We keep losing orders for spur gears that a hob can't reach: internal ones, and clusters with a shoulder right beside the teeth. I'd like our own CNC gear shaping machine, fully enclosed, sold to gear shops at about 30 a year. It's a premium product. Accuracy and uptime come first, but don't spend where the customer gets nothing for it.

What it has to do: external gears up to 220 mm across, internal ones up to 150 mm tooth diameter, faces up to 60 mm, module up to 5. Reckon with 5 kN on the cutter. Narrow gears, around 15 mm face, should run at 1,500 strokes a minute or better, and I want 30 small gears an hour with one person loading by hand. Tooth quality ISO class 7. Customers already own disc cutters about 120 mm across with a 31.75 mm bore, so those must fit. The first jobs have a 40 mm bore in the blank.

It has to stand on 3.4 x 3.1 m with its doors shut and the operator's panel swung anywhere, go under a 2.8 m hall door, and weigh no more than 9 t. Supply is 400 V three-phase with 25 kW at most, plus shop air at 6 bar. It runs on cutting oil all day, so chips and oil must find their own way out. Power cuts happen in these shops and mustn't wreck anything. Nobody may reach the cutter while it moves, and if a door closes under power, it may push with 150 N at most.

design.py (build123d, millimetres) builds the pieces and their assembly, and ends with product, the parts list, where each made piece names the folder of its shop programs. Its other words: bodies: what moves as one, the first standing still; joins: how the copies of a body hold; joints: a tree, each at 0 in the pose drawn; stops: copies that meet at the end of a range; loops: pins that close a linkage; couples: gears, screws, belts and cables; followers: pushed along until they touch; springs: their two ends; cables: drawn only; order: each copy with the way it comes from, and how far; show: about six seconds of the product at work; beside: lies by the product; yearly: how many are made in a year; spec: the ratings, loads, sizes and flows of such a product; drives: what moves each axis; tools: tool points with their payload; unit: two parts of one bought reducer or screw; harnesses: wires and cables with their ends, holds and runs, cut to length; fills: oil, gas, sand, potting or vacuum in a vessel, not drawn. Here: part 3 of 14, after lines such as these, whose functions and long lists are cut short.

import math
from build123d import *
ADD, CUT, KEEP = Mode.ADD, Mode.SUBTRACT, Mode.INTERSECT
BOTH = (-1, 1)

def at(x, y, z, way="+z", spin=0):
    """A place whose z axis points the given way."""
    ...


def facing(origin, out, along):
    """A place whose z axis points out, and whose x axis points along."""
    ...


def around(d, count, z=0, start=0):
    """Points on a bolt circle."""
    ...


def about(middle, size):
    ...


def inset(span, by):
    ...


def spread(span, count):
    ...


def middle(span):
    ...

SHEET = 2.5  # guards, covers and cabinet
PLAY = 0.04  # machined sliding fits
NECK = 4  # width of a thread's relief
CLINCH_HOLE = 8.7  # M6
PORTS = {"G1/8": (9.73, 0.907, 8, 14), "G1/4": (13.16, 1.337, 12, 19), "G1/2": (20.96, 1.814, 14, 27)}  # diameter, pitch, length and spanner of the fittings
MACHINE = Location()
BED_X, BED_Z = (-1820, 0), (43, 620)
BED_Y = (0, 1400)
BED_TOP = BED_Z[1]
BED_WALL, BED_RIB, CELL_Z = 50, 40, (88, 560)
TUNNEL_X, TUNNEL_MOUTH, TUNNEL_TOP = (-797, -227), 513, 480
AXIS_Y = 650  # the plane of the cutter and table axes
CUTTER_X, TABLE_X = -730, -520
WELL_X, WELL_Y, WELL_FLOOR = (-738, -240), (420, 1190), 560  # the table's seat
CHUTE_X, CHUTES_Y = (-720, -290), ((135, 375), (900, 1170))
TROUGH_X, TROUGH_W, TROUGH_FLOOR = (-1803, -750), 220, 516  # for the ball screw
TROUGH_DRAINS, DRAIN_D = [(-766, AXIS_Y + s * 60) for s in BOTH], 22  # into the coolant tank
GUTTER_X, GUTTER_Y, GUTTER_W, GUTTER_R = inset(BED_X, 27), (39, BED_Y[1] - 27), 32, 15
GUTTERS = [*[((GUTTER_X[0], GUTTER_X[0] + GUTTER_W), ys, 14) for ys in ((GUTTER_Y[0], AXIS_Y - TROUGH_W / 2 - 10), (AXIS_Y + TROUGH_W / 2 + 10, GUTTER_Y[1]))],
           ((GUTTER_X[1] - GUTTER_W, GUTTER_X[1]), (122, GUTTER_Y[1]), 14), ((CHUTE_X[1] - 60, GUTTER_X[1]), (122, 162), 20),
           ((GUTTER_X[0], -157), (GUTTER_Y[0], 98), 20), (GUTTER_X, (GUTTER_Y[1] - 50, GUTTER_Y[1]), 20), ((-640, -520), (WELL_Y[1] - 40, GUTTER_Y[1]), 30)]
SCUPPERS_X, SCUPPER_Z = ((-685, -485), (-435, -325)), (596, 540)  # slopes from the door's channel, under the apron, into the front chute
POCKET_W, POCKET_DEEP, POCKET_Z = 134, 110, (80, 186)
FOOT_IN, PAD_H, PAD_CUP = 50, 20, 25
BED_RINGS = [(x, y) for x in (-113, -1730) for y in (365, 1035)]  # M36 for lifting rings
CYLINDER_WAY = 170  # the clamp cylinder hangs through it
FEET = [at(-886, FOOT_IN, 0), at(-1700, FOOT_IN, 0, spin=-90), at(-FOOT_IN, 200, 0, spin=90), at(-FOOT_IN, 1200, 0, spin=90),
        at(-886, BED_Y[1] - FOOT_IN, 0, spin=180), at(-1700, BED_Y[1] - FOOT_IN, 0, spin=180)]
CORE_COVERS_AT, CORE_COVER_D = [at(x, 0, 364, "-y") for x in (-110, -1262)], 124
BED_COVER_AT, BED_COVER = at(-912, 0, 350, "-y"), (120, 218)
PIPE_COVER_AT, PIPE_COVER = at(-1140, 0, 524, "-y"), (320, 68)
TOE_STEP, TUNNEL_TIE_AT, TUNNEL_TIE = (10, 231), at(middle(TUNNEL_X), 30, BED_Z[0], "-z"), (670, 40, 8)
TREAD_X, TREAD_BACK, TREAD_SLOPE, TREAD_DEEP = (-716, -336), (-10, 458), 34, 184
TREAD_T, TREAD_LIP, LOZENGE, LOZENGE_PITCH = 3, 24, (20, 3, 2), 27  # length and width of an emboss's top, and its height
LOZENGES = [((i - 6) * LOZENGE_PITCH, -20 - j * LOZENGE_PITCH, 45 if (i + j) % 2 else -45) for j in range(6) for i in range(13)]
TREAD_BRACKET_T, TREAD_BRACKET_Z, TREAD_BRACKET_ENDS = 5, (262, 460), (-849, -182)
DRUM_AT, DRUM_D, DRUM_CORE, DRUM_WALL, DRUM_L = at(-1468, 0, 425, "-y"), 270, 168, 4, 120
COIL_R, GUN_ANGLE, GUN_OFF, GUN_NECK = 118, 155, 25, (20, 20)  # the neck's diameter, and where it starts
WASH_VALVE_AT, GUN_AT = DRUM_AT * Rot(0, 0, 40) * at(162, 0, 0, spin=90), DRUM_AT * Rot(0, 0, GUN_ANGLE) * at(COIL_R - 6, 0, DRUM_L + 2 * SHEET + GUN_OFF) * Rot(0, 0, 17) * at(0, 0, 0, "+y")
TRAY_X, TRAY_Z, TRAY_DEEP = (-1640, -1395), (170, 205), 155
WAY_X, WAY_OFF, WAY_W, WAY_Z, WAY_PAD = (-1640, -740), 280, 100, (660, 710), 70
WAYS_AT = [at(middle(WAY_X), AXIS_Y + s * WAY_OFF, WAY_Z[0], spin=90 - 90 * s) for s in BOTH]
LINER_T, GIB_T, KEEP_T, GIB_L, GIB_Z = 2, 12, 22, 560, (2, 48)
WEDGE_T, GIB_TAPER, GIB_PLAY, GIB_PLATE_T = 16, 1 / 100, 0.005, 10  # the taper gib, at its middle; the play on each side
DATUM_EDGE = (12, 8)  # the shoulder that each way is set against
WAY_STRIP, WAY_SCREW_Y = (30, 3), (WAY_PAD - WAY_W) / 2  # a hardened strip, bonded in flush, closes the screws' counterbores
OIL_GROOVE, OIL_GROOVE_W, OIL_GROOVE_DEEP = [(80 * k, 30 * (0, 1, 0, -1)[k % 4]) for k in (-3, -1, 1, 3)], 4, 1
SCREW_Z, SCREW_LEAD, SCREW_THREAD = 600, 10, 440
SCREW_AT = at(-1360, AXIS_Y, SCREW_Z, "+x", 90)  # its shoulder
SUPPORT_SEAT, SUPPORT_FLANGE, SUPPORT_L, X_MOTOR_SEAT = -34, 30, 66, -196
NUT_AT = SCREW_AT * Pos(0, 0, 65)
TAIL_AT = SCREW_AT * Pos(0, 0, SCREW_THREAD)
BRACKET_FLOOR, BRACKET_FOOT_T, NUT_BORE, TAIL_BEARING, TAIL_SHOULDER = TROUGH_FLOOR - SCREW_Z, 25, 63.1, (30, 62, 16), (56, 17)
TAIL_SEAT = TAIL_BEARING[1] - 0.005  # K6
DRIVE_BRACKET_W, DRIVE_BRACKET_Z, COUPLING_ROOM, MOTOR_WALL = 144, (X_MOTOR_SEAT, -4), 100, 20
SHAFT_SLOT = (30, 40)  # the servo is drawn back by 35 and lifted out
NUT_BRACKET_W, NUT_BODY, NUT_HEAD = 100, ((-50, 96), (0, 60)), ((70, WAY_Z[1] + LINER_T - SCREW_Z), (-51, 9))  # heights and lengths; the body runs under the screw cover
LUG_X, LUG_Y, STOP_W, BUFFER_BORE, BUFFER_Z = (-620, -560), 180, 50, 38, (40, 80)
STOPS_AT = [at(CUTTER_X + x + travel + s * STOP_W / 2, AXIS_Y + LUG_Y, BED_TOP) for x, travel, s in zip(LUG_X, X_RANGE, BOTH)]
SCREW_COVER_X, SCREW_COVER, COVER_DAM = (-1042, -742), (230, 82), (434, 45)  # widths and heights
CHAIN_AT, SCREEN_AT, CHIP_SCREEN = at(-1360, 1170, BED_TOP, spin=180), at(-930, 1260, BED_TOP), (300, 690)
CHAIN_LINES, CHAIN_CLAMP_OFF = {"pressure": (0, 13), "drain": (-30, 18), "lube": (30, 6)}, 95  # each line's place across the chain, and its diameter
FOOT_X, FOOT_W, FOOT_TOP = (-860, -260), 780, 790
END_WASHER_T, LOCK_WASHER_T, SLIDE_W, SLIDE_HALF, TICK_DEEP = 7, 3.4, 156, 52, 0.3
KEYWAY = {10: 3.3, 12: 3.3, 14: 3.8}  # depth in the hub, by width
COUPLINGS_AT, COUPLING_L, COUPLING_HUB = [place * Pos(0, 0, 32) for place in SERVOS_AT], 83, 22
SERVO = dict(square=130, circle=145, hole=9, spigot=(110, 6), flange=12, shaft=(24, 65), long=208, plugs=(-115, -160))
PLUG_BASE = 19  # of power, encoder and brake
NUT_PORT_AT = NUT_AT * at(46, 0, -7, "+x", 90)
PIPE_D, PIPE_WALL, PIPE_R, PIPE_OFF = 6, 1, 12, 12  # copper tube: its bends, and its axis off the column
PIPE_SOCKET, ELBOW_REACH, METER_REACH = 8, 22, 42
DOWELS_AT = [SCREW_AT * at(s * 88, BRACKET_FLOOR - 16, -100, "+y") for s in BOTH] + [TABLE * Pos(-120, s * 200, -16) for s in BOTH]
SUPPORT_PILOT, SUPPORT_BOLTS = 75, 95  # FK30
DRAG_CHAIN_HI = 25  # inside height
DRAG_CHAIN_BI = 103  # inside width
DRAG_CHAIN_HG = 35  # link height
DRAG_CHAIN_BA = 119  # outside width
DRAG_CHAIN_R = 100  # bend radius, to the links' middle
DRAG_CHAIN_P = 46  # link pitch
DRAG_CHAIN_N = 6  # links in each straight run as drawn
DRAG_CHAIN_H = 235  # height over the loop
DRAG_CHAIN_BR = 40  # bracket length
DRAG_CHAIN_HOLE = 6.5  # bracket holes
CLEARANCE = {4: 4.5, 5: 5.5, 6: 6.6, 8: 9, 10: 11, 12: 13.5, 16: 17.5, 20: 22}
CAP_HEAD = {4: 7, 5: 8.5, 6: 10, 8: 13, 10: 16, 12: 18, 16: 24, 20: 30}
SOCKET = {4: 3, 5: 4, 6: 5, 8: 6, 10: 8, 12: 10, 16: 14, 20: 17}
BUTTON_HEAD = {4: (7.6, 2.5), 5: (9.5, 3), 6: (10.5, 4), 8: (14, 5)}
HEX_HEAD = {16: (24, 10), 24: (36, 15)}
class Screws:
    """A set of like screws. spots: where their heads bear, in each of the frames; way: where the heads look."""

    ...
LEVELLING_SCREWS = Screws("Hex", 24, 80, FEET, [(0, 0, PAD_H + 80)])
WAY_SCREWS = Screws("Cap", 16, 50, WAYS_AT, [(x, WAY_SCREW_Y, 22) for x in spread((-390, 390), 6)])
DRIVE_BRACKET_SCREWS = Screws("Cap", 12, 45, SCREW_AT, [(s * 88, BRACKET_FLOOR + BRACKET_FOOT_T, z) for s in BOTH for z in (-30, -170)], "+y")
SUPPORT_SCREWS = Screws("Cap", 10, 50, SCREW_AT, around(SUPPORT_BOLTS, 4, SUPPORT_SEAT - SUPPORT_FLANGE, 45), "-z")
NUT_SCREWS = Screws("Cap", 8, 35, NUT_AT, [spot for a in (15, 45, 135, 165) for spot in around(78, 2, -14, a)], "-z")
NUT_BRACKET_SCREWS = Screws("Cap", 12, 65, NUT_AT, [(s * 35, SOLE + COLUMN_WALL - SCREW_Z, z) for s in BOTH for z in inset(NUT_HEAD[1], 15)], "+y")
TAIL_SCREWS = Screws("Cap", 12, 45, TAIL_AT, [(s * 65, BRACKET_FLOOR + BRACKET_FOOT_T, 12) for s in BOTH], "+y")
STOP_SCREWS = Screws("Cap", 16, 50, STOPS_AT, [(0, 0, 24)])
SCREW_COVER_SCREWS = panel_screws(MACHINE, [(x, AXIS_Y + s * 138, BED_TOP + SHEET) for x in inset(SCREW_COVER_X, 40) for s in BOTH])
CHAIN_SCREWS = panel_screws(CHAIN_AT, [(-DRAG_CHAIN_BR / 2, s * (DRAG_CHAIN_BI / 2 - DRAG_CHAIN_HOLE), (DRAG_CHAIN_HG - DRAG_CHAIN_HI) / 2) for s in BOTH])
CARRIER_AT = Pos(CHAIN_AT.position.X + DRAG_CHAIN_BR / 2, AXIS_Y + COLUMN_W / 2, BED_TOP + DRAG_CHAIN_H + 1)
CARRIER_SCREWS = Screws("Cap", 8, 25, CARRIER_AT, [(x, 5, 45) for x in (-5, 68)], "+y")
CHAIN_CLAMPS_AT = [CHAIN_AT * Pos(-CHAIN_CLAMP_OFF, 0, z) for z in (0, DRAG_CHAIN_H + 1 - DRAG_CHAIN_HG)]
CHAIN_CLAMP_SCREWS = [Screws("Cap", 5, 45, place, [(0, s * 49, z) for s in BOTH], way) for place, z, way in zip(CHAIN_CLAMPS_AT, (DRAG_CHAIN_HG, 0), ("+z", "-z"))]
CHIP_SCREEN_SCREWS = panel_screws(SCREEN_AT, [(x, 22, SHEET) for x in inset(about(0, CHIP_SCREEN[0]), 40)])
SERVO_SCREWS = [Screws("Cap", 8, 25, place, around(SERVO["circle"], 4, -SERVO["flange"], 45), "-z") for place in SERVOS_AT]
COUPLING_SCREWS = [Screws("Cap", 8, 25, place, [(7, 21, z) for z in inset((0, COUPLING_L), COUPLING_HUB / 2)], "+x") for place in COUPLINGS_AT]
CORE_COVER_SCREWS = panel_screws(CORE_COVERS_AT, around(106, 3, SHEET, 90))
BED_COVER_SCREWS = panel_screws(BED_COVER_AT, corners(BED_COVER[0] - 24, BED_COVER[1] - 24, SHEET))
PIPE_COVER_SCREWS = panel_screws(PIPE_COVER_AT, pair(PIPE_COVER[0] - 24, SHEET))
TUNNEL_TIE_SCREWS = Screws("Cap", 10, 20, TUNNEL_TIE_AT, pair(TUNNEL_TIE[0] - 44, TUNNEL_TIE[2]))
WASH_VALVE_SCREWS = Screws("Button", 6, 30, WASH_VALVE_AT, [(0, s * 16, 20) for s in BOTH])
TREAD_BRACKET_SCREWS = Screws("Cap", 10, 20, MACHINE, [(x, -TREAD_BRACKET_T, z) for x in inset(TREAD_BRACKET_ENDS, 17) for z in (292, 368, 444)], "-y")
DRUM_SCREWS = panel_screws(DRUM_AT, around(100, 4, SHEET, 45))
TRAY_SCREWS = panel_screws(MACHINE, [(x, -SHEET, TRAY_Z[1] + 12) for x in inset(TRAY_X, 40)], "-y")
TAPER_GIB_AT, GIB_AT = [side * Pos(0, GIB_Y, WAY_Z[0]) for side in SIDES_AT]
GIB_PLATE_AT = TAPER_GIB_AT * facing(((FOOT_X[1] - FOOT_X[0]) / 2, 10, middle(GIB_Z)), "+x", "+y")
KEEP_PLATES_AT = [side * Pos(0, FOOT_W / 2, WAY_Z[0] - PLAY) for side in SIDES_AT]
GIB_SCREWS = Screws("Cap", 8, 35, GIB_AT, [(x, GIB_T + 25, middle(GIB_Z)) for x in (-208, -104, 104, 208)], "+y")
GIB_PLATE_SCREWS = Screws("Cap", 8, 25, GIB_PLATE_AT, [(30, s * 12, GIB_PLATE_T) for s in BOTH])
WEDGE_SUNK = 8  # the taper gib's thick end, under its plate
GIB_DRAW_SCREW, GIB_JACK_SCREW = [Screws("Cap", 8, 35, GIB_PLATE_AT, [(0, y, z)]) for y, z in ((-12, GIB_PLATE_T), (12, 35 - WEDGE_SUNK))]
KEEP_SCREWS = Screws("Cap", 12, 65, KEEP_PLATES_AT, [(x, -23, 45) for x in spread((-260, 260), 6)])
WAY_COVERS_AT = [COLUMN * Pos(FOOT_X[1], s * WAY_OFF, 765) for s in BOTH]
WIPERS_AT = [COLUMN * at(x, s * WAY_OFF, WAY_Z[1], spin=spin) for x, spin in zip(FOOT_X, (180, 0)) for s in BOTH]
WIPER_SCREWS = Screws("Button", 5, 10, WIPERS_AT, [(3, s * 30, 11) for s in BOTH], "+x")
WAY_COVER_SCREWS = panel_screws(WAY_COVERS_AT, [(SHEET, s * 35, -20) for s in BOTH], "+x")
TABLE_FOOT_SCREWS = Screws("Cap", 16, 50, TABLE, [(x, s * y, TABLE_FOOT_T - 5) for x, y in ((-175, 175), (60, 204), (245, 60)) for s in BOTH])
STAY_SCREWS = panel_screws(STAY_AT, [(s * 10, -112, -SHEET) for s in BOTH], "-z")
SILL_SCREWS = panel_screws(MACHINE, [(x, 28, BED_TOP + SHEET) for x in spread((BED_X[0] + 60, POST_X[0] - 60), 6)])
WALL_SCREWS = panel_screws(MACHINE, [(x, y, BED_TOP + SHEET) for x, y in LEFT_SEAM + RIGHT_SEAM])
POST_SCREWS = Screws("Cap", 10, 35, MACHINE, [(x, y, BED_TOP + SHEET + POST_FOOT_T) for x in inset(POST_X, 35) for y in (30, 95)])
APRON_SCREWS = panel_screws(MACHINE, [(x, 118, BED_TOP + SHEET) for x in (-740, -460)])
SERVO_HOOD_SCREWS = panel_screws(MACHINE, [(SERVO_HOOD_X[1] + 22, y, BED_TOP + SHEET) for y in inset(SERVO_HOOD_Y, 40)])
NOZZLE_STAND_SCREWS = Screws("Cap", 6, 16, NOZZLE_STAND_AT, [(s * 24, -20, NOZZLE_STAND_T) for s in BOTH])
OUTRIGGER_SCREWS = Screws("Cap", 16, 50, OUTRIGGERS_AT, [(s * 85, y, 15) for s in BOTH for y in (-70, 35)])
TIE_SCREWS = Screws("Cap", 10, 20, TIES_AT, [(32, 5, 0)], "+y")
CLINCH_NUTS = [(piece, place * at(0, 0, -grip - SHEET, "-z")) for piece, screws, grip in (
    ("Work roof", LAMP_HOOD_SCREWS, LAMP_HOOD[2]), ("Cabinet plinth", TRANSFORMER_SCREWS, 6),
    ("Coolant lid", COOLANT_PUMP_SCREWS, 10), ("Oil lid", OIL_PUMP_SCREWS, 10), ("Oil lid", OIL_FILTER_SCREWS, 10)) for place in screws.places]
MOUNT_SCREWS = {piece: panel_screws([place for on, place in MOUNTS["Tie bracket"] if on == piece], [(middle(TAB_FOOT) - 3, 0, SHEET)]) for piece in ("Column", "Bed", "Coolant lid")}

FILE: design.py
EARTH_AT = facing((-1760, BED_Y[1], 300), "+y", "-x")
EARTH_SCREW = Screws("Cap", 8, 25, EARTH_AT, [(0, 0, 1.2)])


# ---------------------------------------------------------------- features
def point(axis, u, v, w):
    """w along the axis; u and v are the other two coordinates, in the order x, y, z."""
    return Vector({"x": (w, u, v), "y": (u, w, v), "z": (u, v, w)}[axis])


def prism(axis, outline, span, mode=ADD, r=0):
    """A polygon, its corners rounded by r, extruded along an axis."""
    face = Face(Wire.make_polygon([point(axis, u, v, span[0]) for u, v in outline]))
    extrude(face.fillet_2d(r, face.vertices()) if r else face, span[1] - span[0], point(axis, 0, 0, 1), mode=mode)


def block(xs, ys, zs, mode=ADD, r=0, axis="z"):
    """A box between limits; r rounds its edges along the axis."""
    (u0, u1), (v0, v1), span = {"x": (ys, zs, xs), "y": (xs, zs, ys), "z": (xs, ys, zs)}[axis]
    prism(axis, [(u0, v0), (u1, v0), (u1, v1), (u0, v1)], span, mode, r)


def slab(w, h, zs, mode=ADD, r=0):
    """A box centred on the z axis of each active place."""
    face = Face(Wire.make_rect(w, h, Plane.XY.offset(zs[0])))
    add(Solid.extrude(face.fillet_2d(r, face.vertices()) if r else face, (0, 0, zs[1] - zs[0])), mode=mode)


def rod(d, span, mode=ADD, axis="z", centre=(0, 0)):
    """A cylinder along an axis of each active place."""
    add(Solid.make_cylinder(d / 2, abs(span[1] - span[0]), Plane(point(axis, *centre, min(span)), z_dir=point(axis, 0, 0, 1))), mode=mode)


def turned(*profile, mode=ADD):
    """A closed profile of (diameter, z), revolved about z."""
    revolve(Face(Wire.make_polygon([(d / 2, 0, z) for d, z in profile])), Axis.Z, mode=mode)


def stepped(start, *steps, bore=0, lead=1, mode=ADD):
    """A shaft or sleeve from z = start through steps of (diameter, end), with a lead-in at both ends."""
    starts = [start] + [end for _, end in steps]
    side = [p for (d, end), begin in zip(steps, starts) for p in ((d, begin), (d, end))]
    (first, _), (last, end) = side[0], side[-1]
    if lead:
        side = [(first - 2 * lead, start), (first, start + abs(lead)), *side[1:-1], (last, end - abs(lead)), (last - 2 * lead, end)]
    turned((bore, start), *side, (bore, end), mode=mode)


def bored(start, *steps, lead=0.6):
    """A stepped bore, chamfered at both mouths."""
    stepped(start, *steps, lead=-lead, mode=CUT)


def groove(floor, mouth, zs):
    """A square groove between two diameters."""
    turned((floor, zs[0]), (mouth, zs[0]), (mouth, zs[1]), (floor, zs[1]), mode=CUT)


def ring_seat(bore, ring, z):
    """Floor and span of the groove for an O-ring that seals in a bore: it is squeezed by a fifth."""
    return bore - 1.6 * ring[1], about(z, ring[1] + 0.8)


def neck(d, pitch, shoulder, side=-1):
    """Floor and span of the relief between an outside thread and its shoulder."""
    return d - 1.5 * pitch, sorted((shoulder, shoulder + side * NECK))


def ports(origin, size, places, passage, deep, spot_face=0):
    """Threaded ports with their drilled passages."""
    d, pitch, long, _ = PORTS[size]
    drill(origin, places, d, (-long - 3, 0))
    drill(origin, places, passage, (-deep, 0))
    if spot_face:
        drill(origin, places, spot_face, (0, 12))


def sector(ds, zs, angles, mode=ADD):
    """Part of a ring about z."""
    face = Face(Wire.make_polygon([(d / 2, 0, z) for d, z in ((ds[0], zs[0]), (ds[1], zs[0]), (ds[1], zs[1]), (ds[0], zs[1]))]))
    revolve(face.rotate(Axis.Z, angles[0]), Axis.Z, angles[1] - angles[0], mode=mode)


def folded(axis, line, span, t=SHEET):
    """Sheet bent to an inside radius of one thickness. The line is one of its faces; the metal lies to the left."""
    spots = [Vector(*p) for p in line]
    lefts = [Vector(0, 0, 1).cross((b - a).normalized()) for a, b in zip(spots, spots[1:])]
    runs = [(spots[k], spots[k] + lefts[k] * t) for k in (0, -1)]
    for off in (0, t):
        last = spots[0] + lefts[0] * off
        for corner, a, b in zip(spots[1:], lefts, lefts[1:]):
            reach = 2 * t if a.cross(b).Z > 0 else -t  # from the line to the bend's centre
            centre = corner + (a + b) * (reach / (1 + a.dot(b)))
            bend = [centre + way * (off - reach) for way in (a, (a + b).normalized(), b)]
            runs += [(last, bend[0]), bend]
            last = bend[-1]
        runs.append((last, spots[-1] + lefts[-1] * off))
    edges = [(Edge.make_line if len(run) == 2 else Edge.make_three_point_arc)(*[point(axis, p.X, p.Y, span[0]) for p in run]) for run in runs]
    extrude(Face(Wire(edges)), span[1] - span[0], point(axis, 0, 0, 1))


def pan(xs, ys, zs, web, flanges=None, t=SHEET):
    """A tray within limits: a web on one side, and flanges bent up from it, with reliefs at the corners.
    flanges gives the depth of those that aren't as deep as the limits; 0 leaves one out."""
    limits, n = dict(x=xs, y=ys, z=zs), web[1]

    def inward(side, by):
        return limits[side[1]][0] + by if side[0] == "-" else limits[side[1]][1] - by

    def run(axis, by):
        return tuple(inward(s + axis, by if deep[s + axis] else 0) for s in "-+")

    u, v = [axis for axis in "xyz" if axis != n]
    deep = {s + axis: limits[n][1] - limits[n][0] for axis in (u, v) for s in "-+"} | (flanges or {})
    flat = {n: sorted((inward(web, 0), inward(web, t))), u: run(u, 2 * t), v: run(v, 2 * t)}
    block(flat["x"], flat["y"], flat["z"])
    for side in filter(deep.get, deep):
        along = v if side[1] == u else u
        line = [(inward(side, a), inward(web, b))[::1 if side[1] < n else -1] for a, b in ((3 * t, 0), (0, 0), (0, deep[side]))]
        turn = (Vector(*line[1]) - Vector(*line[0])).cross(Vector(*line[2]) - Vector(*line[1])).Z
        folded(along, line if turn > 0 else line[::-1], run(along, t + 0.3), t)
    for a, b in ((i + u, j + v) for i in "-+" for j in "-+" if deep[i + u] and deep[j + v]):
        relief = {side[1]: sorted((inward(side, 0), inward(side, 2 * t + 1))) for side in (a, b, web)}
        block(relief["x"], relief["y"], relief["z"], CUT)


def tube(section, zs):
    """Rectangular hollow section (width, height, wall) along z."""
    w, h, wall = section
    slab(w, h, zs, r=2 * wall)
    slab(w - 2 * wall, h - 2 * wall, zs, CUT, r=wall)


def bent_rod(d, line, r, mode=ADD, bore=0):
    """Round bar or tube, bent to a centre-line radius r."""
    with BuildLine(mode=Mode.PRIVATE) as path:
        FilletPolyline(*line, radius=r)
    end = Plane(line[0], z_dir=Vector(line[1]) - Vector(line[0]))
    add(Solid.sweep(Face(Wire.make_circle(d / 2, end), [Wire.make_circle(bore / 2, end)] if bore else []), path.wire()), mode=mode)


def drill(origin, places, d, span):
    with Locations(*[origin.inverse() * place for place in places]):
        rod(d, span, CUT)


def tapped(origin, *sets):
    """Tapped holes for sets of screws, in a piece that stands at origin."""
    for screws in sets:
        drill(origin, screws.places, screws.d, (-screws.length - screws.d / 2, 0))


def cleared(origin, *sets, sunk=0):
    """Clearance holes for sets of screws, counterbored from so far above the heads' seat."""
    for screws in sets:
        drill(origin, screws.places, CLEARANCE[screws.d], (-screws.length, 0))
        if sunk:
            drill(origin, screws.places, CAP_HEAD[screws.d] + 2, (0, sunk))


def clinched(origin, piece):
    drill(origin, [place for on, place in CLINCH_NUTS if on == piece], CLINCH_HOLE, (-SHEET, 0))


def gear_outline(module, teeth, addendum, dedendum, backlash, z=0, turn=0):
    """Involute teeth of 20 degrees, with a tooth centred on the angle turn (radians)."""
    pitch, alpha = module * teeth / 2, math.radians(20)
    base = pitch * math.cos(alpha)

    def flank(k, r, side):
        a = math.acos(min(base / r, 1))
        half = (math.pi * module / 2 - backlash) / (2 * pitch) + math.tan(alpha) - alpha - math.tan(a) + a
        angle = turn + 2 * math.pi * k / teeth + side * half
        return Vector(r * math.cos(angle), r * math.sin(angle), z)

    root, tip = pitch - dedendum, pitch + addendum
    return Wire([Edge.make_three_point_arc(*arc) for k in range(teeth) for arc in (
        [flank(k, r, -1) for r in (root, pitch, tip)], [flank(k, tip, side) for side in (-1, 0, 1)],
        [flank(k, r, 1) for r in (tip, pitch, root)], [flank(k, root, 1), flank(k + 0.5, root, 0), flank(k + 1, root, -1)])])


def keyseat(w, floor, zs, mode=CUT, high=30):
    """A round-ended key, or its seat, on the +y side of a shaft along z."""
    prism("y", [(-w / 2, zs[0]), (w / 2, zs[0]), (w / 2, zs[1]), (-w / 2, zs[1])], (floor, floor + high), mode, w / 2 - 0.05)


def keyway(w, bore, zs):
    """A hub's keyway, on the +y side."""
    block(about(0, w), (0, bore / 2 + KEYWAY[w]), zs, CUT)


def ticks(marks, face):
    """An engraved scale: lines along x on the face at that height."""
    for y, span in marks:
        prism("x", [(y - TICK_DEEP, face), (y, face - TICK_DEEP), (y + TICK_DEEP, face)], span, CUT)


# ---------------------------------------------------------------- standard parts
def make_screw(kind, d, length):
    with BuildPart() as screw:
        if kind == "Hex":
            flats, high = HEX_HEAD[d]
            hexagon(flats, (0, high))
        elif kind == "Cap":
            flats, high = SOCKET[d], d
            turned((0, 0), (CAP_HEAD[d], 0), (CAP_HEAD[d], 0.9 * d), (CAP_HEAD[d] - 0.2 * d, d), (0, d))
        else:
            (head, flats), high = BUTTON_HEAD[d], 0.55 * d
            with BuildSketch(Plane.XZ):
                with BuildLine():
                    Polyline((0.42 * d, high), (0, high), (0, 0), (head / 2, 0), (head / 2, 0.08 * d))
                    RadiusArc((0.42 * d, high), (head / 2, 0.08 * d), d)
                make_face()
            revolve(axis=Axis.Z)
        if kind != "Hex":
            hexagon(flats, (0.45 * high, high), CUT)
        turned((0, 0), (d, 0), (d, 0.6 - length), (d - 1.2, -length), (0, -length))
    return screw.part


def bearing_ring(bore, outside, wide, inner):
    """One ring of a rolling bearing, standing on z = 0. The rolling elements are a ridge on the inner ring."""
    mean, depth = (bore + outside) / 2, (outside - bore) / 2
    seat, land, track, edge = (bore, mean - 0.35 * depth, mean + 0.5 * depth, 0.2 * wide) if inner else (outside, mean + 0.35 * depth, mean + 0.5 * depth + 0.06, 0.2 * wide - 0.03)
    with BuildPart() as ring:
        corner = seat + (2 if inner else -2)
        turned((seat, 1), (corner, 0), (land, 0), (land, edge), (track, edge), (track, wide - edge), (land, wide - edge), (land, wide), (corner, wide), (seat, wide - 1))
    return ring.part


def spherical_bearing(bore, outside, wide, roller, count, inner):
    """One ring of a spherical roller bearing; the inner one carries both rows."""
    mean = (bore + outside) / 4
    race = min(math.hypot(mean + roller / 2, 0.44 * wide), outside / 2 - 0.06 * (outside - bore) - 0.1)
    with BuildPart() as ring:
        if inner:
            with Locations((0, 0, 0.27 * wide), (0, 0, 0.73 * wide)), PolarLocations(mean, count):
                Cylinder(roller / 2, 0.36 * wide)
            with Locations((0, 0, wide / 2)):
                Cylinder(mean + 0.15 * roller, 0.14 * wide)  # guide ring and cage
                Sphere(race, mode=KEEP)
            rod(2 * mean - 0.8 * roller, (0, wide))
            bored(0, (bore, wide), lead=1)
        else:
            stepped(0, (outside, wide))
            with Locations((0, 0, wide / 2)):
                Sphere(race + 0.1, mode=CUT)
                Torus(outside / 2, 0.04 * wide, mode=CUT)  # oil groove
    return ring.part


def angular_bearing(bore, outside, wide, ball, count, inner):
    """One ring of an angular contact bearing; the outer has its high shoulder at z = 0."""
    mean = (bore + outside) / 2
    with BuildPart() as ring:
        if inner:
            stepped(0.07 * wide, (mean + 0.24 * ball, 0.93 * wide), bore=mean - 0.24 * ball, lead=0)  # cage
            rod(mean - 0.6 * ball, (0, wide))
            bored(0, (bore, wide), lead=1)
            with Locations((0, 0, wide / 2)), PolarLocations(mean / 2, count):
                Sphere(ball / 2)
        else:
            stepped(0, (outside, wide))
            stepped(0, (mean + 0.4 * ball, wide / 2), (mean + 0.94 * ball, wide), lead=0, mode=CUT)
            with Locations((0, 0, wide / 2)):
                Torus(mean / 2, 0.52 * ball, mode=CUT)
    return ring.part


def hexagon(flats, zs, mode=ADD):
    prism("z", [p[:2] for p in around(flats / math.cos(math.pi / 6), 6)], zs, mode)


def hex_nut(d, flats, high):
    with BuildPart() as nut:
        hexagon(flats, (0, high))
        stepped(0, (1.18 * flats, high), bore=d, lead=0.1 * flats, mode=KEEP)
    return nut.part


def circlip(seat, outside, thick):
    with BuildPart() as clip:
        sector((seat, outside), (0, thick), (6, 354))
        for angles in ((6, 24), (336, 354)):
            sector((seat, outside + 5), (0, thick), angles)
        for angle in (15, -15):
            rod(2, (0, thick), CUT, centre=around(outside, 1, start=angle)[0][:2])
    return clip.part


def o_ring(bore, cord):
    with BuildPart() as ring:
        Torus((bore + cord) / 2, cord / 2)
    return ring.part


def make_clinch_nut():
    with BuildPart() as nut:
        stepped(-0.9, (CLINCH_HOLE, 0), (11, 4), bore=6, lead=0)
    return nut.part


def fitting(size, elbow):
    """A screwed hose or tube fitting, its collar on z = 0."""
    d, _, long, flats = PORTS[size]
    with BuildPart() as body:
        stepped(-long, (d, 0), (0.85 * flats, 1.4 * flats))
        hexagon(flats, (0, 0.35 * flats))
        if elbow:
            rod(0.75 * flats, (0, 1.3 * flats), axis="x", centre=(0, 0.9 * flats))
            rod(0.4 * d, (0, 1.3 * flats), CUT, "x", (0, 0.9 * flats))
        rod(0.5 * d, (-long, (1.1 if elbow else 1.4) * flats), CUT)
    return body.part


def make_oil_nipple():
    return fitting("G1/4", elbow=False)


def make_oil_elbow():
    return fitting("G1/4", elbow=True)


def make_drain_elbow():
    return fitting("G1/2", elbow=True)


def tube_elbow(seat, passage, tip):
    """The head of an elbow for copper tube, over the face that it seats on. Its nut swages an olive onto the tube."""
    axis = (0, PIPE_OFF)
    slab(12, 12, (seat, PIPE_OFF + 6), r=2)
    rod(10, (0, ELBOW_REACH), axis="x", centre=axis)
    prism("x", [(y, z + PIPE_OFF) for y, z, _ in around(12 / math.cos(math.pi / 6), 6)], (ELBOW_REACH - 10, ELBOW_REACH - 1))
    rod(PIPE_D, (ELBOW_REACH - PIPE_SOCKET, ELBOW_REACH), CUT, "x", axis)
    rod(PIPE_D - 2 * PIPE_WALL, (-3, ELBOW_REACH), CUT, "x", axis)
    rod(passage, (tip, PIPE_OFF), CUT)


def make_lube_elbow():
    d, _, long, _ = PORTS["G1/8"]
    with BuildPart() as elbow:
        stepped(-long, (d, 2))
        tube_elbow(0, 3, -long)
    return elbow.part


def make_grease_nipple():
    with BuildPart() as nipple:
        turned((1.5, -5.5), (6, -5.5), (6, 3), (4.5, 5), (6.5, 7), (4.5, 10), (1.5, 10))
        hexagon(7, (0, 3))
    return nipple.part


def make_dowel():
    with BuildPart() as pin:
        stepped(0, (10, 40))
    return pin.part


def lock_nut(d, outside, wide):
    with BuildPart() as nut:
        stepped(0, (outside, wide), bore=d, lead=2)
        with PolarLocations(outside / 2, 4):
            slab(6, 8, (0, wide), CUT)
    return nut.part


def parallel_key(w, h, long):
    with BuildPart() as key:
        keyseat(w, 0, about(0, long), ADD, h)
    return key.part


def motor_case(square, circle, hole, spigot, flange, shaft, long, plugs):
    """A servo motor: its flange's face on z = 0, its plugs toward +y."""
    with BuildPart() as case:
        slab(square, square, (27 - long, 0))
        chamfer(case.edges().filter_by(Axis.Z), 0.06 * square)
        with PolarLocations(circle / 2, 4, 45):
            rod(hole, (-flange, 0), CUT)
            with Locations((10, 0)):
                slab(2 * hole + 20, 2 * hole, (-long, -flange), CUT, r=hole - 1)
        slab(90, 90, (-long, 27 - long), r=12)  # encoder
        rod(spigot[0], (0, spigot[1]))
        for z in plugs:
            block(about(0, 38), (0, square / 2 + PLUG_BASE), about(z, 30))
        rod(shaft[0] + 0.1, (-0.8 * long, spigot[1]), CUT)
        rod(0.5 * square + 0.1, (-0.7 * long - 0.05, -29.95), CUT)
    return case.part


def motor_rotor(square, shaft, long, **_):
    stepped(-0.75 * long, (shaft[0], -0.7 * long), (0.5 * square, -30), shaft)


def make_feed_servo_case():
    return motor_case(**SERVO)


def make_feed_servo_shaft():
    with BuildPart() as shaft:
        motor_rotor(**SERVO)
    return shaft.part


def make_coupling():
    with BuildPart() as coupling:
        stepped(0, (66, COUPLING_L), bore=24)
        for z in spread((31, 52), 5):
            stepped(z - 1.2, (70, z + 1.2), bore=46, lead=0, mode=CUT)
        for zs, root in (((0, COUPLING_HUB), COUPLING_HUB), ((COUPLING_L - COUPLING_HUB, COUPLING_L), COUPLING_L - COUPLING_HUB)):
            block(about(0, 1), (0, 33), zs, CUT)  # clamping slits
            block((0, 33), about(0, 66), about(root, 1), CUT)
        tapped(COUPLINGS_AT[0], COUPLING_SCREWS[0])
        drill(COUPLINGS_AT[0], COUPLING_SCREWS[0].places, CLEARANCE[8], (-7, 0))
        drill(COUPLINGS_AT[0], COUPLING_SCREWS[0].places, 14, (0, 30))
    return coupling.part


# ---------------------------------------------------------------- bed
def bed_casting(stock=0):
    """The bed before drilling. stock: what the foundry leaves on the faces that are milled."""
    def cells(span, count):
        size = (span[1] - span[0] - 2 * BED_WALL - (count - 1) * BED_RIB) / count
        return [(a, a + size) for a in (span[0] + BED_WALL + k * (size + BED_RIB) for k in range(count))]

    top, edge = BED_TOP + stock, WAY_OFF - WAY_W / 2
    with BuildPart() as bed:
        block(BED_X, BED_Y, (BED_Z[0], top), r=8)
        for xs in cells((BED_X[0], TUNNEL_X[0]), 3) + cells((TUNNEL_X[1], BED_X[1]), 1):  # cells and core holes
            with Locations(*[(middle(xs), middle(ys)) for ys in cells(BED_Y, 4)]):
                slab(xs[1] - xs[0], cells(BED_Y, 4)[0][1] - BED_WALL, CELL_Z, CUT, r=25)
                rod(min(160, xs[1] - xs[0] - 27), (BED_Z[0], CELL_Z[0]), CUT)
            rod(75, inset(BED_Y, BED_WALL + 30), CUT, "y", (middle(xs), middle(CELL_Z)))  # windows in the ribs
        block((BED_X[0] + BED_WALL, TUNNEL_X[0]), about(AXIS_Y, TROUGH_W + 2 * BED_RIB), (TROUGH_FLOOR - BED_RIB, CELL_Z[1]))
        block(TROUGH_X, about(AXIS_Y, TROUGH_W), (TROUGH_FLOOR + stock, top), CUT, r=25)
        block(TUNNEL_X, BED_Y, (0, TUNNEL_TOP), CUT, r=12, axis="y")
        block(TUNNEL_X, (0, CHUTES_Y[0][1]), (0, TUNNEL_MOUTH), CUT, r=12, axis="y")
        block(inset(TUNNEL_X, 20), (WELL_Y[1] + BED_RIB, BED_Y[1] - BED_WALL), (TUNNEL_TOP, CELL_Z[1]), CUT, r=25)
        block(WELL_X, WELL_Y, (WELL_FLOOR + stock, top), CUT, r=20)
        for ys in CHUTES_Y:
            block(CHUTE_X, ys, (TUNNEL_TOP, top), CUT, r=40)
        rod(CYLINDER_WAY, (TUNNEL_TOP, top), CUT, centre=(TABLE_X, AXIS_Y))
        for xs in SCUPPERS_X:
            lip = CHUTES_Y[0][0] + 2
            prism("x", [(GUTTER_Y[0], top), (GUTTER_Y[0], SCUPPER_Z[0]), (lip, SCUPPER_Z[1]), (lip, top)], xs, CUT)
        for s in BOTH:  # way pads with their datum edges
            for ys, high in (((edge, edge + WAY_PAD), WAY_Z[0]), ((edge - DATUM_EDGE[0], edge + stock), WAY_Z[0] + DATUM_EDGE[1])):
                block(WAY_X, sorted(AXIS_Y + s * y for y in ys), (BED_TOP, high + stock))
        for foot in FEET:  # pockets for the levelling screws; the front left one opens to the side
            reach = foot.position.X - BED_X[0] if foot is FEET[1] else FOOT_IN
            wide = 2 * FOOT_IN - 36 if foot is FEET[1] else POCKET_W
            back = POCKET_DEEP - FOOT_IN
            with Locations(foot * Pos(0, (back + 20 - reach + BED_WALL) / 2)):
                slab(wide + 36, back + 20 + reach - BED_WALL, (BED_Z[0], POCKET_Z[1] + 25))
            with Locations(foot * Pos(0, (back - reach - 20) / 2)):
                slab(wide, back + reach + 20, POCKET_Z, CUT, r=12)
        block((TUNNEL_X[1], BED_X[1]), (0, TOE_STEP[0]), (0, TOE_STEP[1]), CUT)
        with Locations(PIPE_COVER_AT):
            slab(PIPE_COVER[0] - 60, PIPE_COVER[1] - 20, (-BED_WALL - 10, 0), CUT, r=20)
        with Locations(*CORE_COVERS_AT):
            rod(84, (-BED_WALL - 10, 0), CUT)
        with Locations(BED_COVER_AT):
            slab(BED_COVER[0] - 50, BED_COVER[1] - 50, (-BED_WALL - 10, 0), CUT, r=20)
        block((-1700, -1634), (0, BED_WALL + 10), (540, 588), CUT, r=8, axis="y")  # pipe opening
    return bed.part

def make_bed():
    with BuildPart() as bed:
        add(bed_casting())
        for xs, ys, deep in GUTTERS:
            block(xs, ys, (BED_TOP - deep, BED_TOP), CUT, r=GUTTER_R)
        with Locations(*BED_RINGS):
            rod(36, (CELL_Z[1] - 5, BED_TOP), CUT)
        with Locations(*TROUGH_DRAINS):
            rod(DRAIN_D, (TUNNEL_TOP, TROUGH_FLOOR), CUT)
        drill(MACHINE, DOWELS_AT, 10, (-2, 16))
        tapped(MACHINE, LEVELLING_SCREWS, WAY_SCREWS, DRIVE_BRACKET_SCREWS, TAIL_SCREWS, STOP_SCREWS, SCREW_COVER_SCREWS, TABLE_FOOT_SCREWS,
               CORE_COVER_SCREWS, BED_COVER_SCREWS, TREAD_BRACKET_SCREWS, DRUM_SCREWS, TRAY_SCREWS, SILL_SCREWS, WALL_SCREWS, POST_SCREWS,
               APRON_SCREWS, CHAIN_SCREWS, CHIP_SCREEN_SCREWS, NOZZLE_STAND_SCREWS, OUTRIGGER_SCREWS, TIE_SCREWS, STAY_SCREWS, MOUNT_SCREWS["Bed"], EARTH_SCREW,
               PIPE_COVER_SCREWS, TUNNEL_TIE_SCREWS, WASH_VALVE_SCREWS, SERVO_HOOD_SCREWS, CHAIN_CLAMP_SCREWS[0])
    return bed.part


def make_levelling_pad():
    with BuildPart() as pad:
        turned((0, 0), (108, 0), (110, 1), (110, 14), (60, PAD_H + 8), (PAD_CUP, PAD_H + 8), (PAD_CUP, PAD_H), (0, PAD_H))
    return pad.part


def make_levelling_nut():
    return hex_nut(24, 36, 12)


def make_core_cover():
    with BuildPart() as cover:
        rod(CORE_COVER_D, (0, SHEET))
        cleared(CORE_COVERS_AT[0], CORE_COVER_SCREWS)
    return cover.part


def make_pipe_cover():
    with BuildPart() as cover:
        slab(*PIPE_COVER, (0, SHEET), r=4)
        cleared(PIPE_COVER_AT, PIPE_COVER_SCREWS)
    return cover.part


def make_tunnel_tie():
    long, wide, thick = TUNNEL_TIE
    with BuildPart() as tie:
        slab(long, wide, (0, thick), r=6)
        cleared(TUNNEL_TIE_AT, TUNNEL_TIE_SCREWS)
    return tie.part


def make_bed_cover():
    with BuildPart() as cover:
        slab(*BED_COVER, (0, SHEET), r=4)
        cleared(BED_COVER_AT, BED_COVER_SCREWS)
    return cover.part


def tread_bracket(side):
    x, end, t = TREAD_X[side], TREAD_BRACKET_ENDS[side], TREAD_BRACKET_T
    line = [(end, 0), (x, 0), (x, -130)]
    with BuildPart() as bracket:
        folded("z", line if side else line[::-1], TREAD_BRACKET_Z, t)
        drop = 115 * math.tan(math.radians(TREAD_SLOPE))
        prism("x", [(-15, TREAD_BRACKET_Z[1]), (-130, TREAD_BRACKET_Z[1]), (-130, TREAD_BRACKET_Z[1] - drop)], about(x, 3 * t), CUT)
        prism("x", [(-40, TREAD_BRACKET_Z[0]), (-130, TREAD_BRACKET_Z[0]), (-130, TREAD_BRACKET_Z[0] + drop)], about(x, 3 * t), CUT)
        cleared(MACHINE, TREAD_BRACKET_SCREWS)
    return bracket.part


def make_left_tread_bracket():
    return tread_bracket(0)


def make_right_tread_bracket():
    return tread_bracket(1)


def make_tread():
    long, wide, high = LOZENGE
    with BuildPart() as lozenge:
        with BuildSketch():
            SlotOverall(long + 2 * high, wide + 2 * high)
        extrude(amount=high, taper=45)
    with BuildPart() as tread:
        folded("x", [(0, 0), (-TREAD_DEEP, 0), (-TREAD_DEEP, -TREAD_LIP)], about(0, TREAD_X[1] - TREAD_X[0]), TREAD_T)
        for z, mode in ((0, ADD), (-TREAD_T, CUT)):
            with Locations(*[at(x, y, z, spin=angle) for x, y, angle in LOZENGES]):
                add(lozenge.part, mode=mode)
    return tread.part


def make_wash_valve():
    with BuildPart() as valve:
        slab(40, 44, (0, 20), r=3)
        rod(18, about(0, 64), axis="x", centre=(0, 14))
        rod(10, (20, 30))
        block((-8, 34), about(0, 12), (30, 34), r=4)  # lever
        cleared(WASH_VALVE_AT, WASH_VALVE_SCREWS)
    return valve.part


def make_spray_gun():
    neck_d, neck_z = GUN_NECK
    with BuildPart() as gun:
        turned((0, 0), (30, 0), (30, neck_z), (neck_d, neck_z), (neck_d, neck_z + 6), (40, neck_z + 12), (40, 112), (28, 124), (34, 128), (32, 150), (8, 150), (8, 140), (0, 140))
        prism("y", [(17, 110), (27, 108), (36, 44), (31, 43), (23, 100), (17, 100)], about(0, 16))  # trigger
        rod(8, (0, 140), CUT)
    return gun.part


def make_gun_fork():
    neck_d, neck_z = GUN_NECK
    with BuildPart() as fork:
        folded("x", [(-20, neck_z), (GUN_OFF, neck_z), (GUN_OFF, neck_z + 24)], about(0, 36))
        block(about(0, neck_d + 1), (-40, neck_d / 2 + 0.5), (neck_z, neck_z + SHEET), CUT, r=neck_d / 2)
    return fork.part


def make_drum_cheek():
    with BuildPart() as cheek:
        rod(DRUM_D, (0, SHEET))
        rod(50, (0, SHEET), CUT)
        cleared(DRUM_AT, DRUM_SCREWS)
    return cheek.part


def make_drum_core():
    with BuildPart() as core:
        stepped(0, (DRUM_CORE, DRUM_L), bore=DRUM_CORE - 2 * DRUM_WALL, lead=0)
    return core.part


def make_drip_tray():
    high = TRAY_Z[1] - TRAY_Z[0]
    with BuildPart() as tray:
        pan(TRAY_X, (-TRAY_DEEP, 0), TRAY_Z, "-z", {"+y": high + 25})
        cleared(MACHINE, TRAY_SCREWS)
    return tray.part


# ---------------------------------------------------------------- radial infeed
def make_way():
    with BuildPart() as way:
        slab(WAY_X[1] - WAY_X[0], WAY_W, (0, WAY_Z[1] - WAY_Z[0]))
        with Locations((0, WAY_SCREW_Y, WAY_Z[1] - WAY_Z[0])):
            slab(WAY_X[1] - WAY_X[0], WAY_STRIP[0] + PLAY, (-WAY_STRIP[1], 0), CUT)
        cleared(WAYS_AT[0], WAY_SCREWS, sunk=30)
    return way.part


def make_way_strip():
    with BuildPart() as strip:
        slab(WAY_X[1] - WAY_X[0], WAY_STRIP[0], (-WAY_STRIP[1], 0))
    return strip.part


def make_way_liner():
    with BuildPart() as liner:
        slab(FOOT_X[1] - FOOT_X[0], WAY_W - 2, (0, LINER_T))
        with BuildSketch():  # the oil groove zigzags from the feed hole to both ends
            for a, b in zip(OIL_GROOVE, OIL_GROOVE[1:]):
                SlotCenterPoint((Vector(a) + Vector(b)) / 2, b, OIL_GROOVE_W)
        extrude(amount=OIL_GROOVE_DEEP, mode=CUT)
        rod(7, (0, LINER_T), CUT)
    return liner.part


def make_gib():
    """The fixed strip that the column is guided by."""
    with BuildPart() as gib:
        block(about(0, GIB_L), (0, GIB_T), GIB_Z)
        tapped(GIB_AT, GIB_SCREWS)
    return gib.part


def make_taper_gib():
    """A turn of its jack screw takes up 0.0125, and the draw screw locks it."""
    ends = about((FOOT_X[1] - FOOT_X[0] - GIB_L) / 2 - WEDGE_SUNK, GIB_L)
    with BuildPart() as gib:
        prism("z", [(x, 0) for x in ends] + [(x, WEDGE_T + x * GIB_TAPER) for x in ends[::-1]], GIB_Z)
        tapped(TAPER_GIB_AT, GIB_DRAW_SCREW)
    return gib.part


def make_gib_plate():
    with BuildPart() as plate:
        block((-9, 42), about(0, GIB_Z[1] - GIB_Z[0]), (0, GIB_PLATE_T), r=3)
        cleared(GIB_PLATE_AT, GIB_PLATE_SCREWS, GIB_DRAW_SCREW)
        tapped(GIB_PLATE_AT, GIB_JACK_SCREW)
    return plate.part


def make_way_wiper():
    with BuildPart() as wiper:
        prism("y", [(0, 18), (0, 4), (5, 0), (6.5, 0), (3, 6), (3, 18)], about(0, WAY_W))
        drill(WIPERS_AT[0], WIPER_SCREWS.first, CLEARANCE[5], (-3, 0))
    return wiper.part


def make_keep_plate():
    with BuildPart() as plate:
        block(about(0, GIB_L), (-85, 0), (-KEEP_T, 0))
        tapped(KEEP_PLATES_AT[0], KEEP_SCREWS)
    return plate.part


def make_end_stop():
    with BuildPart() as stop:
        stepped(0, (STOP_W - 2, BUFFER_Z[0]), (BUFFER_BORE, BUFFER_Z[1]), lead=1.5)
        cleared(STOPS_AT[0], STOP_SCREWS, sunk=60)
    return stop.part


def make_buffer():
    with BuildPart() as buffer:
        stepped(BUFFER_Z[0], (STOP_W, BUFFER_Z[1]), bore=BUFFER_BORE + 0.1)
    return buffer.part


def make_drive_bracket():
    with BuildPart() as bracket:
        block(about(0, DRIVE_BRACKET_W), (BRACKET_FLOOR, COUPLING_ROOM / 2 + 14), DRIVE_BRACKET_Z)
        block(about(0, 208), (BRACKET_FLOOR, BRACKET_FLOOR + BRACKET_FOOT_T), DRIVE_BRACKET_Z)
        block(about(0, DRIVE_BRACKET_W), about(0, COUPLING_ROOM), (X_MOTOR_SEAT + MOTOR_WALL, SUPPORT_SEAT), CUT, r=10.5, axis="x")  # window to the coupling
        block(about(0, DRIVE_BRACKET_W), about(0, COUPLING_ROOM + 14), (SUPPORT_SEAT - 24, SUPPORT_SEAT), CUT, r=10.5, axis="x")  # its corners clear the support's flange
        rod(SUPPORT_PILOT, (SUPPORT_SEAT, 0), CUT)  # FK30 pilot
        rod(SERVO["spigot"][0], (X_MOTOR_SEAT, X_MOTOR_SEAT + MOTOR_WALL + 10), CUT)  # servo 130 input
        block(about(0, SHAFT_SLOT[0]), (0, COUPLING_ROOM), (X_MOTOR_SEAT, X_MOTOR_SEAT + SHAFT_SLOT[1]), CUT)
        tapped(SCREW_AT, SUPPORT_SCREWS, SERVO_SCREWS[2])
        drill(SCREW_AT, SUPPORT_SCREWS.places, SUPPORT_SCREWS.d, (-70, 0))  # tapped right through
        cleared(SCREW_AT, DRIVE_BRACKET_SCREWS)
        drill(SCREW_AT, DOWELS_AT[:2], 10, (0, 50))
    return bracket.part


def make_screw_support_housing():
    zs = (SUPPORT_SEAT - SUPPORT_FLANGE, SUPPORT_SEAT)
    with BuildPart() as housing:
        rod(117, zs)
        slab(93, 93, zs, KEEP)
        rod(SUPPORT_PILOT, (SUPPORT_SEAT, -2))
        rod(45.1, (-SUPPORT_L, 0), CUT)
        cleared(SCREW_AT, SUPPORT_SCREWS)
    return housing.part


def make_screw_support_inner():
    with BuildPart() as inner:
        stepped(-SUPPORT_L, (45, 0), bore=30, lead=0)  # collars and inner rings
    return inner.part


def make_ball_screw():
    bore, _, wide = TAIL_BEARING
    with BuildPart() as screw:
        stepped(-113, (24, -80), (30, 0), (40, SCREW_THREAD), (bore, SCREW_THREAD + 21))
        groove(28.6, bore, (SCREW_THREAD + wide, SCREW_THREAD + wide + 1.6))
    return screw.part


def make_tail_circlip():
    return circlip(28.6, 35.5, 1.5)


def make_ball_nut():
    with BuildPart() as nut:
        stepped(-14, (93, 0), (63, 69), bore=40.1)
        slab(92, 70, (-14, 69), KEEP)
        cleared(NUT_AT, NUT_SCREWS)
        ports(NUT_AT, "G1/8", [NUT_PORT_AT], 3, 30)
    return nut.part


def make_screw_lock_nut():
    return lock_nut(30, 45, 12)


def make_nut_bracket():
    with BuildPart() as bracket:
        for ys, zs in (NUT_BODY, NUT_HEAD):
            block(about(0, NUT_BRACKET_W), ys, zs)
        rod(NUT_BORE, NUT_BODY[1], CUT)  # nut housing 40
        tapped(NUT_AT, NUT_SCREWS, NUT_BRACKET_SCREWS)
    return bracket.part


def make_tail_bracket():
    zs = (-3, 27)
    with BuildPart() as bracket:
        block(about(0, 92), (BRACKET_FLOOR, 46), zs)
        block(about(0, 164), (BRACKET_FLOOR, BRACKET_FLOOR + BRACKET_FOOT_T), zs)
        fillet(bracket.edges().filter_by(Axis.Z).group_by(Axis.Y)[1].sort_by(Axis.X)[1:3], 9)
        stepped(zs[0], (TAIL_SEAT, TAIL_SHOULDER[1]), (TAIL_SHOULDER[0], zs[1]), lead=0, mode=CUT)  # housing seat 6206; the bearing's end play takes the screw's growth
        cleared(TAIL_AT, TAIL_SCREWS)
    return bracket.part


def make_tail_bearing_outer():
    return bearing_ring(*TAIL_BEARING, inner=False)


def make_tail_bearing_inner():
    return bearing_ring(*TAIL_BEARING, inner=True)


def make_screw_cover():
    half, high = SCREW_COVER[0] / 2, SCREW_COVER[1]
    with BuildPart() as cover:
        folded("x", [(-152, 0), (-half, 0), (-half, high), (half, high), (half, 0), (152, 0)], SCREW_COVER_X)
        cleared(Pos(0, AXIS_Y, BED_TOP), SCREW_COVER_SCREWS)
    return cover.part


def make_screw_cover_end():
    """Shuts the cover toward the work, and dams the bed between the ways."""
    with BuildPart() as end:
        for wide, high in ((SCREW_COVER[0] + 2 * SHEET, SCREW_COVER[1] + SHEET), COVER_DAM):
            block((0, SHEET), about(0, wide), (0, high))
    return end.part


def make_way_cover():
    with BuildPart() as cover:
        pan((0, 292), about(0, WAY_W + 20), (-95, 0), "+z", {"-x": 35, "+x": 0})
        cleared(WAY_COVERS_AT[0], WAY_COVER_SCREWS)
    return cover.part


def make_chip_screen():
    with BuildPart() as screen:
        pan(about(0, CHIP_SCREEN[0]), (0, 40), (0, CHIP_SCREEN[1]), "-y")
        cleared(SCREEN_AT, CHIP_SCREEN_SCREWS)
    return screen.part


def make_hose_clamp():
    with BuildPart() as clamp:
        slab(20, DRAG_CHAIN_BA, (0, DRAG_CHAIN_HG), r=4)
        for across, d in CHAIN_LINES.values():
            rod(d, about(0, 20), CUT, "x", (across, DRAG_CHAIN_HG / 2))
        cleared(CHAIN_CLAMPS_AT[0], CHAIN_CLAMP_SCREWS[0])
    return clamp.part


def make_chain_carrier():
    reach = CHAIN_AT.position.Y - CARRIER_AT.position.Y
    with BuildPart() as carrier:
        folded("x", [(0, 70), (0, 0), (reach + DRAG_CHAIN_BA / 2, 0)], (-25, CHAIN_CLAMP_OFF - 7), 5)
        for s in BOTH:
            rod(DRAG_CHAIN_HOLE, (0, 5), CUT, centre=(0, reach + s * (DRAG_CHAIN_BI / 2 - DRAG_CHAIN_HOLE)))
        cleared(CARRIER_AT, CARRIER_SCREWS)
        tapped(CARRIER_AT, CHAIN_CLAMP_SCREWS[1])
    return carrier.part


def drag_chain_helper(high, wide, start):  # a band along the loop's middle line
    run, mid = DRAG_CHAIN_N * DRAG_CHAIN_P, DRAG_CHAIN_HG / 2 + DRAG_CHAIN_R
    with BuildPart() as band:
        with BuildSketch(Plane.XZ):
            with Locations((run, mid)):
                Circle(DRAG_CHAIN_R + high / 2)
            with Locations((start, mid)):
                Rectangle(run - start, 2 * DRAG_CHAIN_R + high, align=(Align.MIN, Align.CENTER))
                Rectangle(run - start, 2 * DRAG_CHAIN_R - high, align=(Align.MIN, Align.CENTER), mode=Mode.SUBTRACT)
            with Locations((run, mid)):
                Circle(DRAG_CHAIN_R - high / 2, mode=Mode.SUBTRACT)
        extrude(amount=wide / 2, both=True)
    return band.part


def make_drag_chain_chain():
    run, mid, bend = DRAG_CHAIN_N * DRAG_CHAIN_P, DRAG_CHAIN_HG / 2 + DRAG_CHAIN_R, int(math.pi * DRAG_CHAIN_R / DRAG_CHAIN_P)
    with BuildPart() as chain:
        add(drag_chain_helper(DRAG_CHAIN_HG, DRAG_CHAIN_BA, -DRAG_CHAIN_BR))
        add(drag_chain_helper(DRAG_CHAIN_HI, DRAG_CHAIN_BI, -DRAG_CHAIN_BR), mode=Mode.SUBTRACT)
        with Locations(*[(DRAG_CHAIN_P * (k + 0.5), 0, mid) for k in range(DRAG_CHAIN_N)]):  # windows between the cross bars
            Box(0.55 * DRAG_CHAIN_P, DRAG_CHAIN_BI, 2 * DRAG_CHAIN_H, mode=Mode.SUBTRACT)
        with Locations(*[Pos(run, 0, mid) * Rot(0, 180 * (k + 0.5) / bend - 90, 0) * Pos(DRAG_CHAIN_R, 0, 0) for k in range(bend)]):
            Box(1.5 * DRAG_CHAIN_HG, DRAG_CHAIN_BI, 0.45 * DRAG_CHAIN_P, mode=Mode.SUBTRACT)
        with Locations(*[Location((DRAG_CHAIN_P * k, s * DRAG_CHAIN_BA / 2, z), (90, 0, 0)) for k in range(DRAG_CHAIN_N + 1) for s in (-1, 1) for z in (DRAG_CHAIN_HG / 2, DRAG_CHAIN_H - DRAG_CHAIN_HG / 2)]):
            Cylinder(0.22 * DRAG_CHAIN_HG, 1.6, mode=Mode.SUBTRACT)  # the links' pins
        with Locations(*[(-DRAG_CHAIN_BR / 2, s * (DRAG_CHAIN_BI / 2 - DRAG_CHAIN_HOLE), mid) for s in (-1, 1)]):
            Cylinder(DRAG_CHAIN_HOLE / 2, 2 * DRAG_CHAIN_H, mode=Mode.SUBTRACT)
    return chain.part
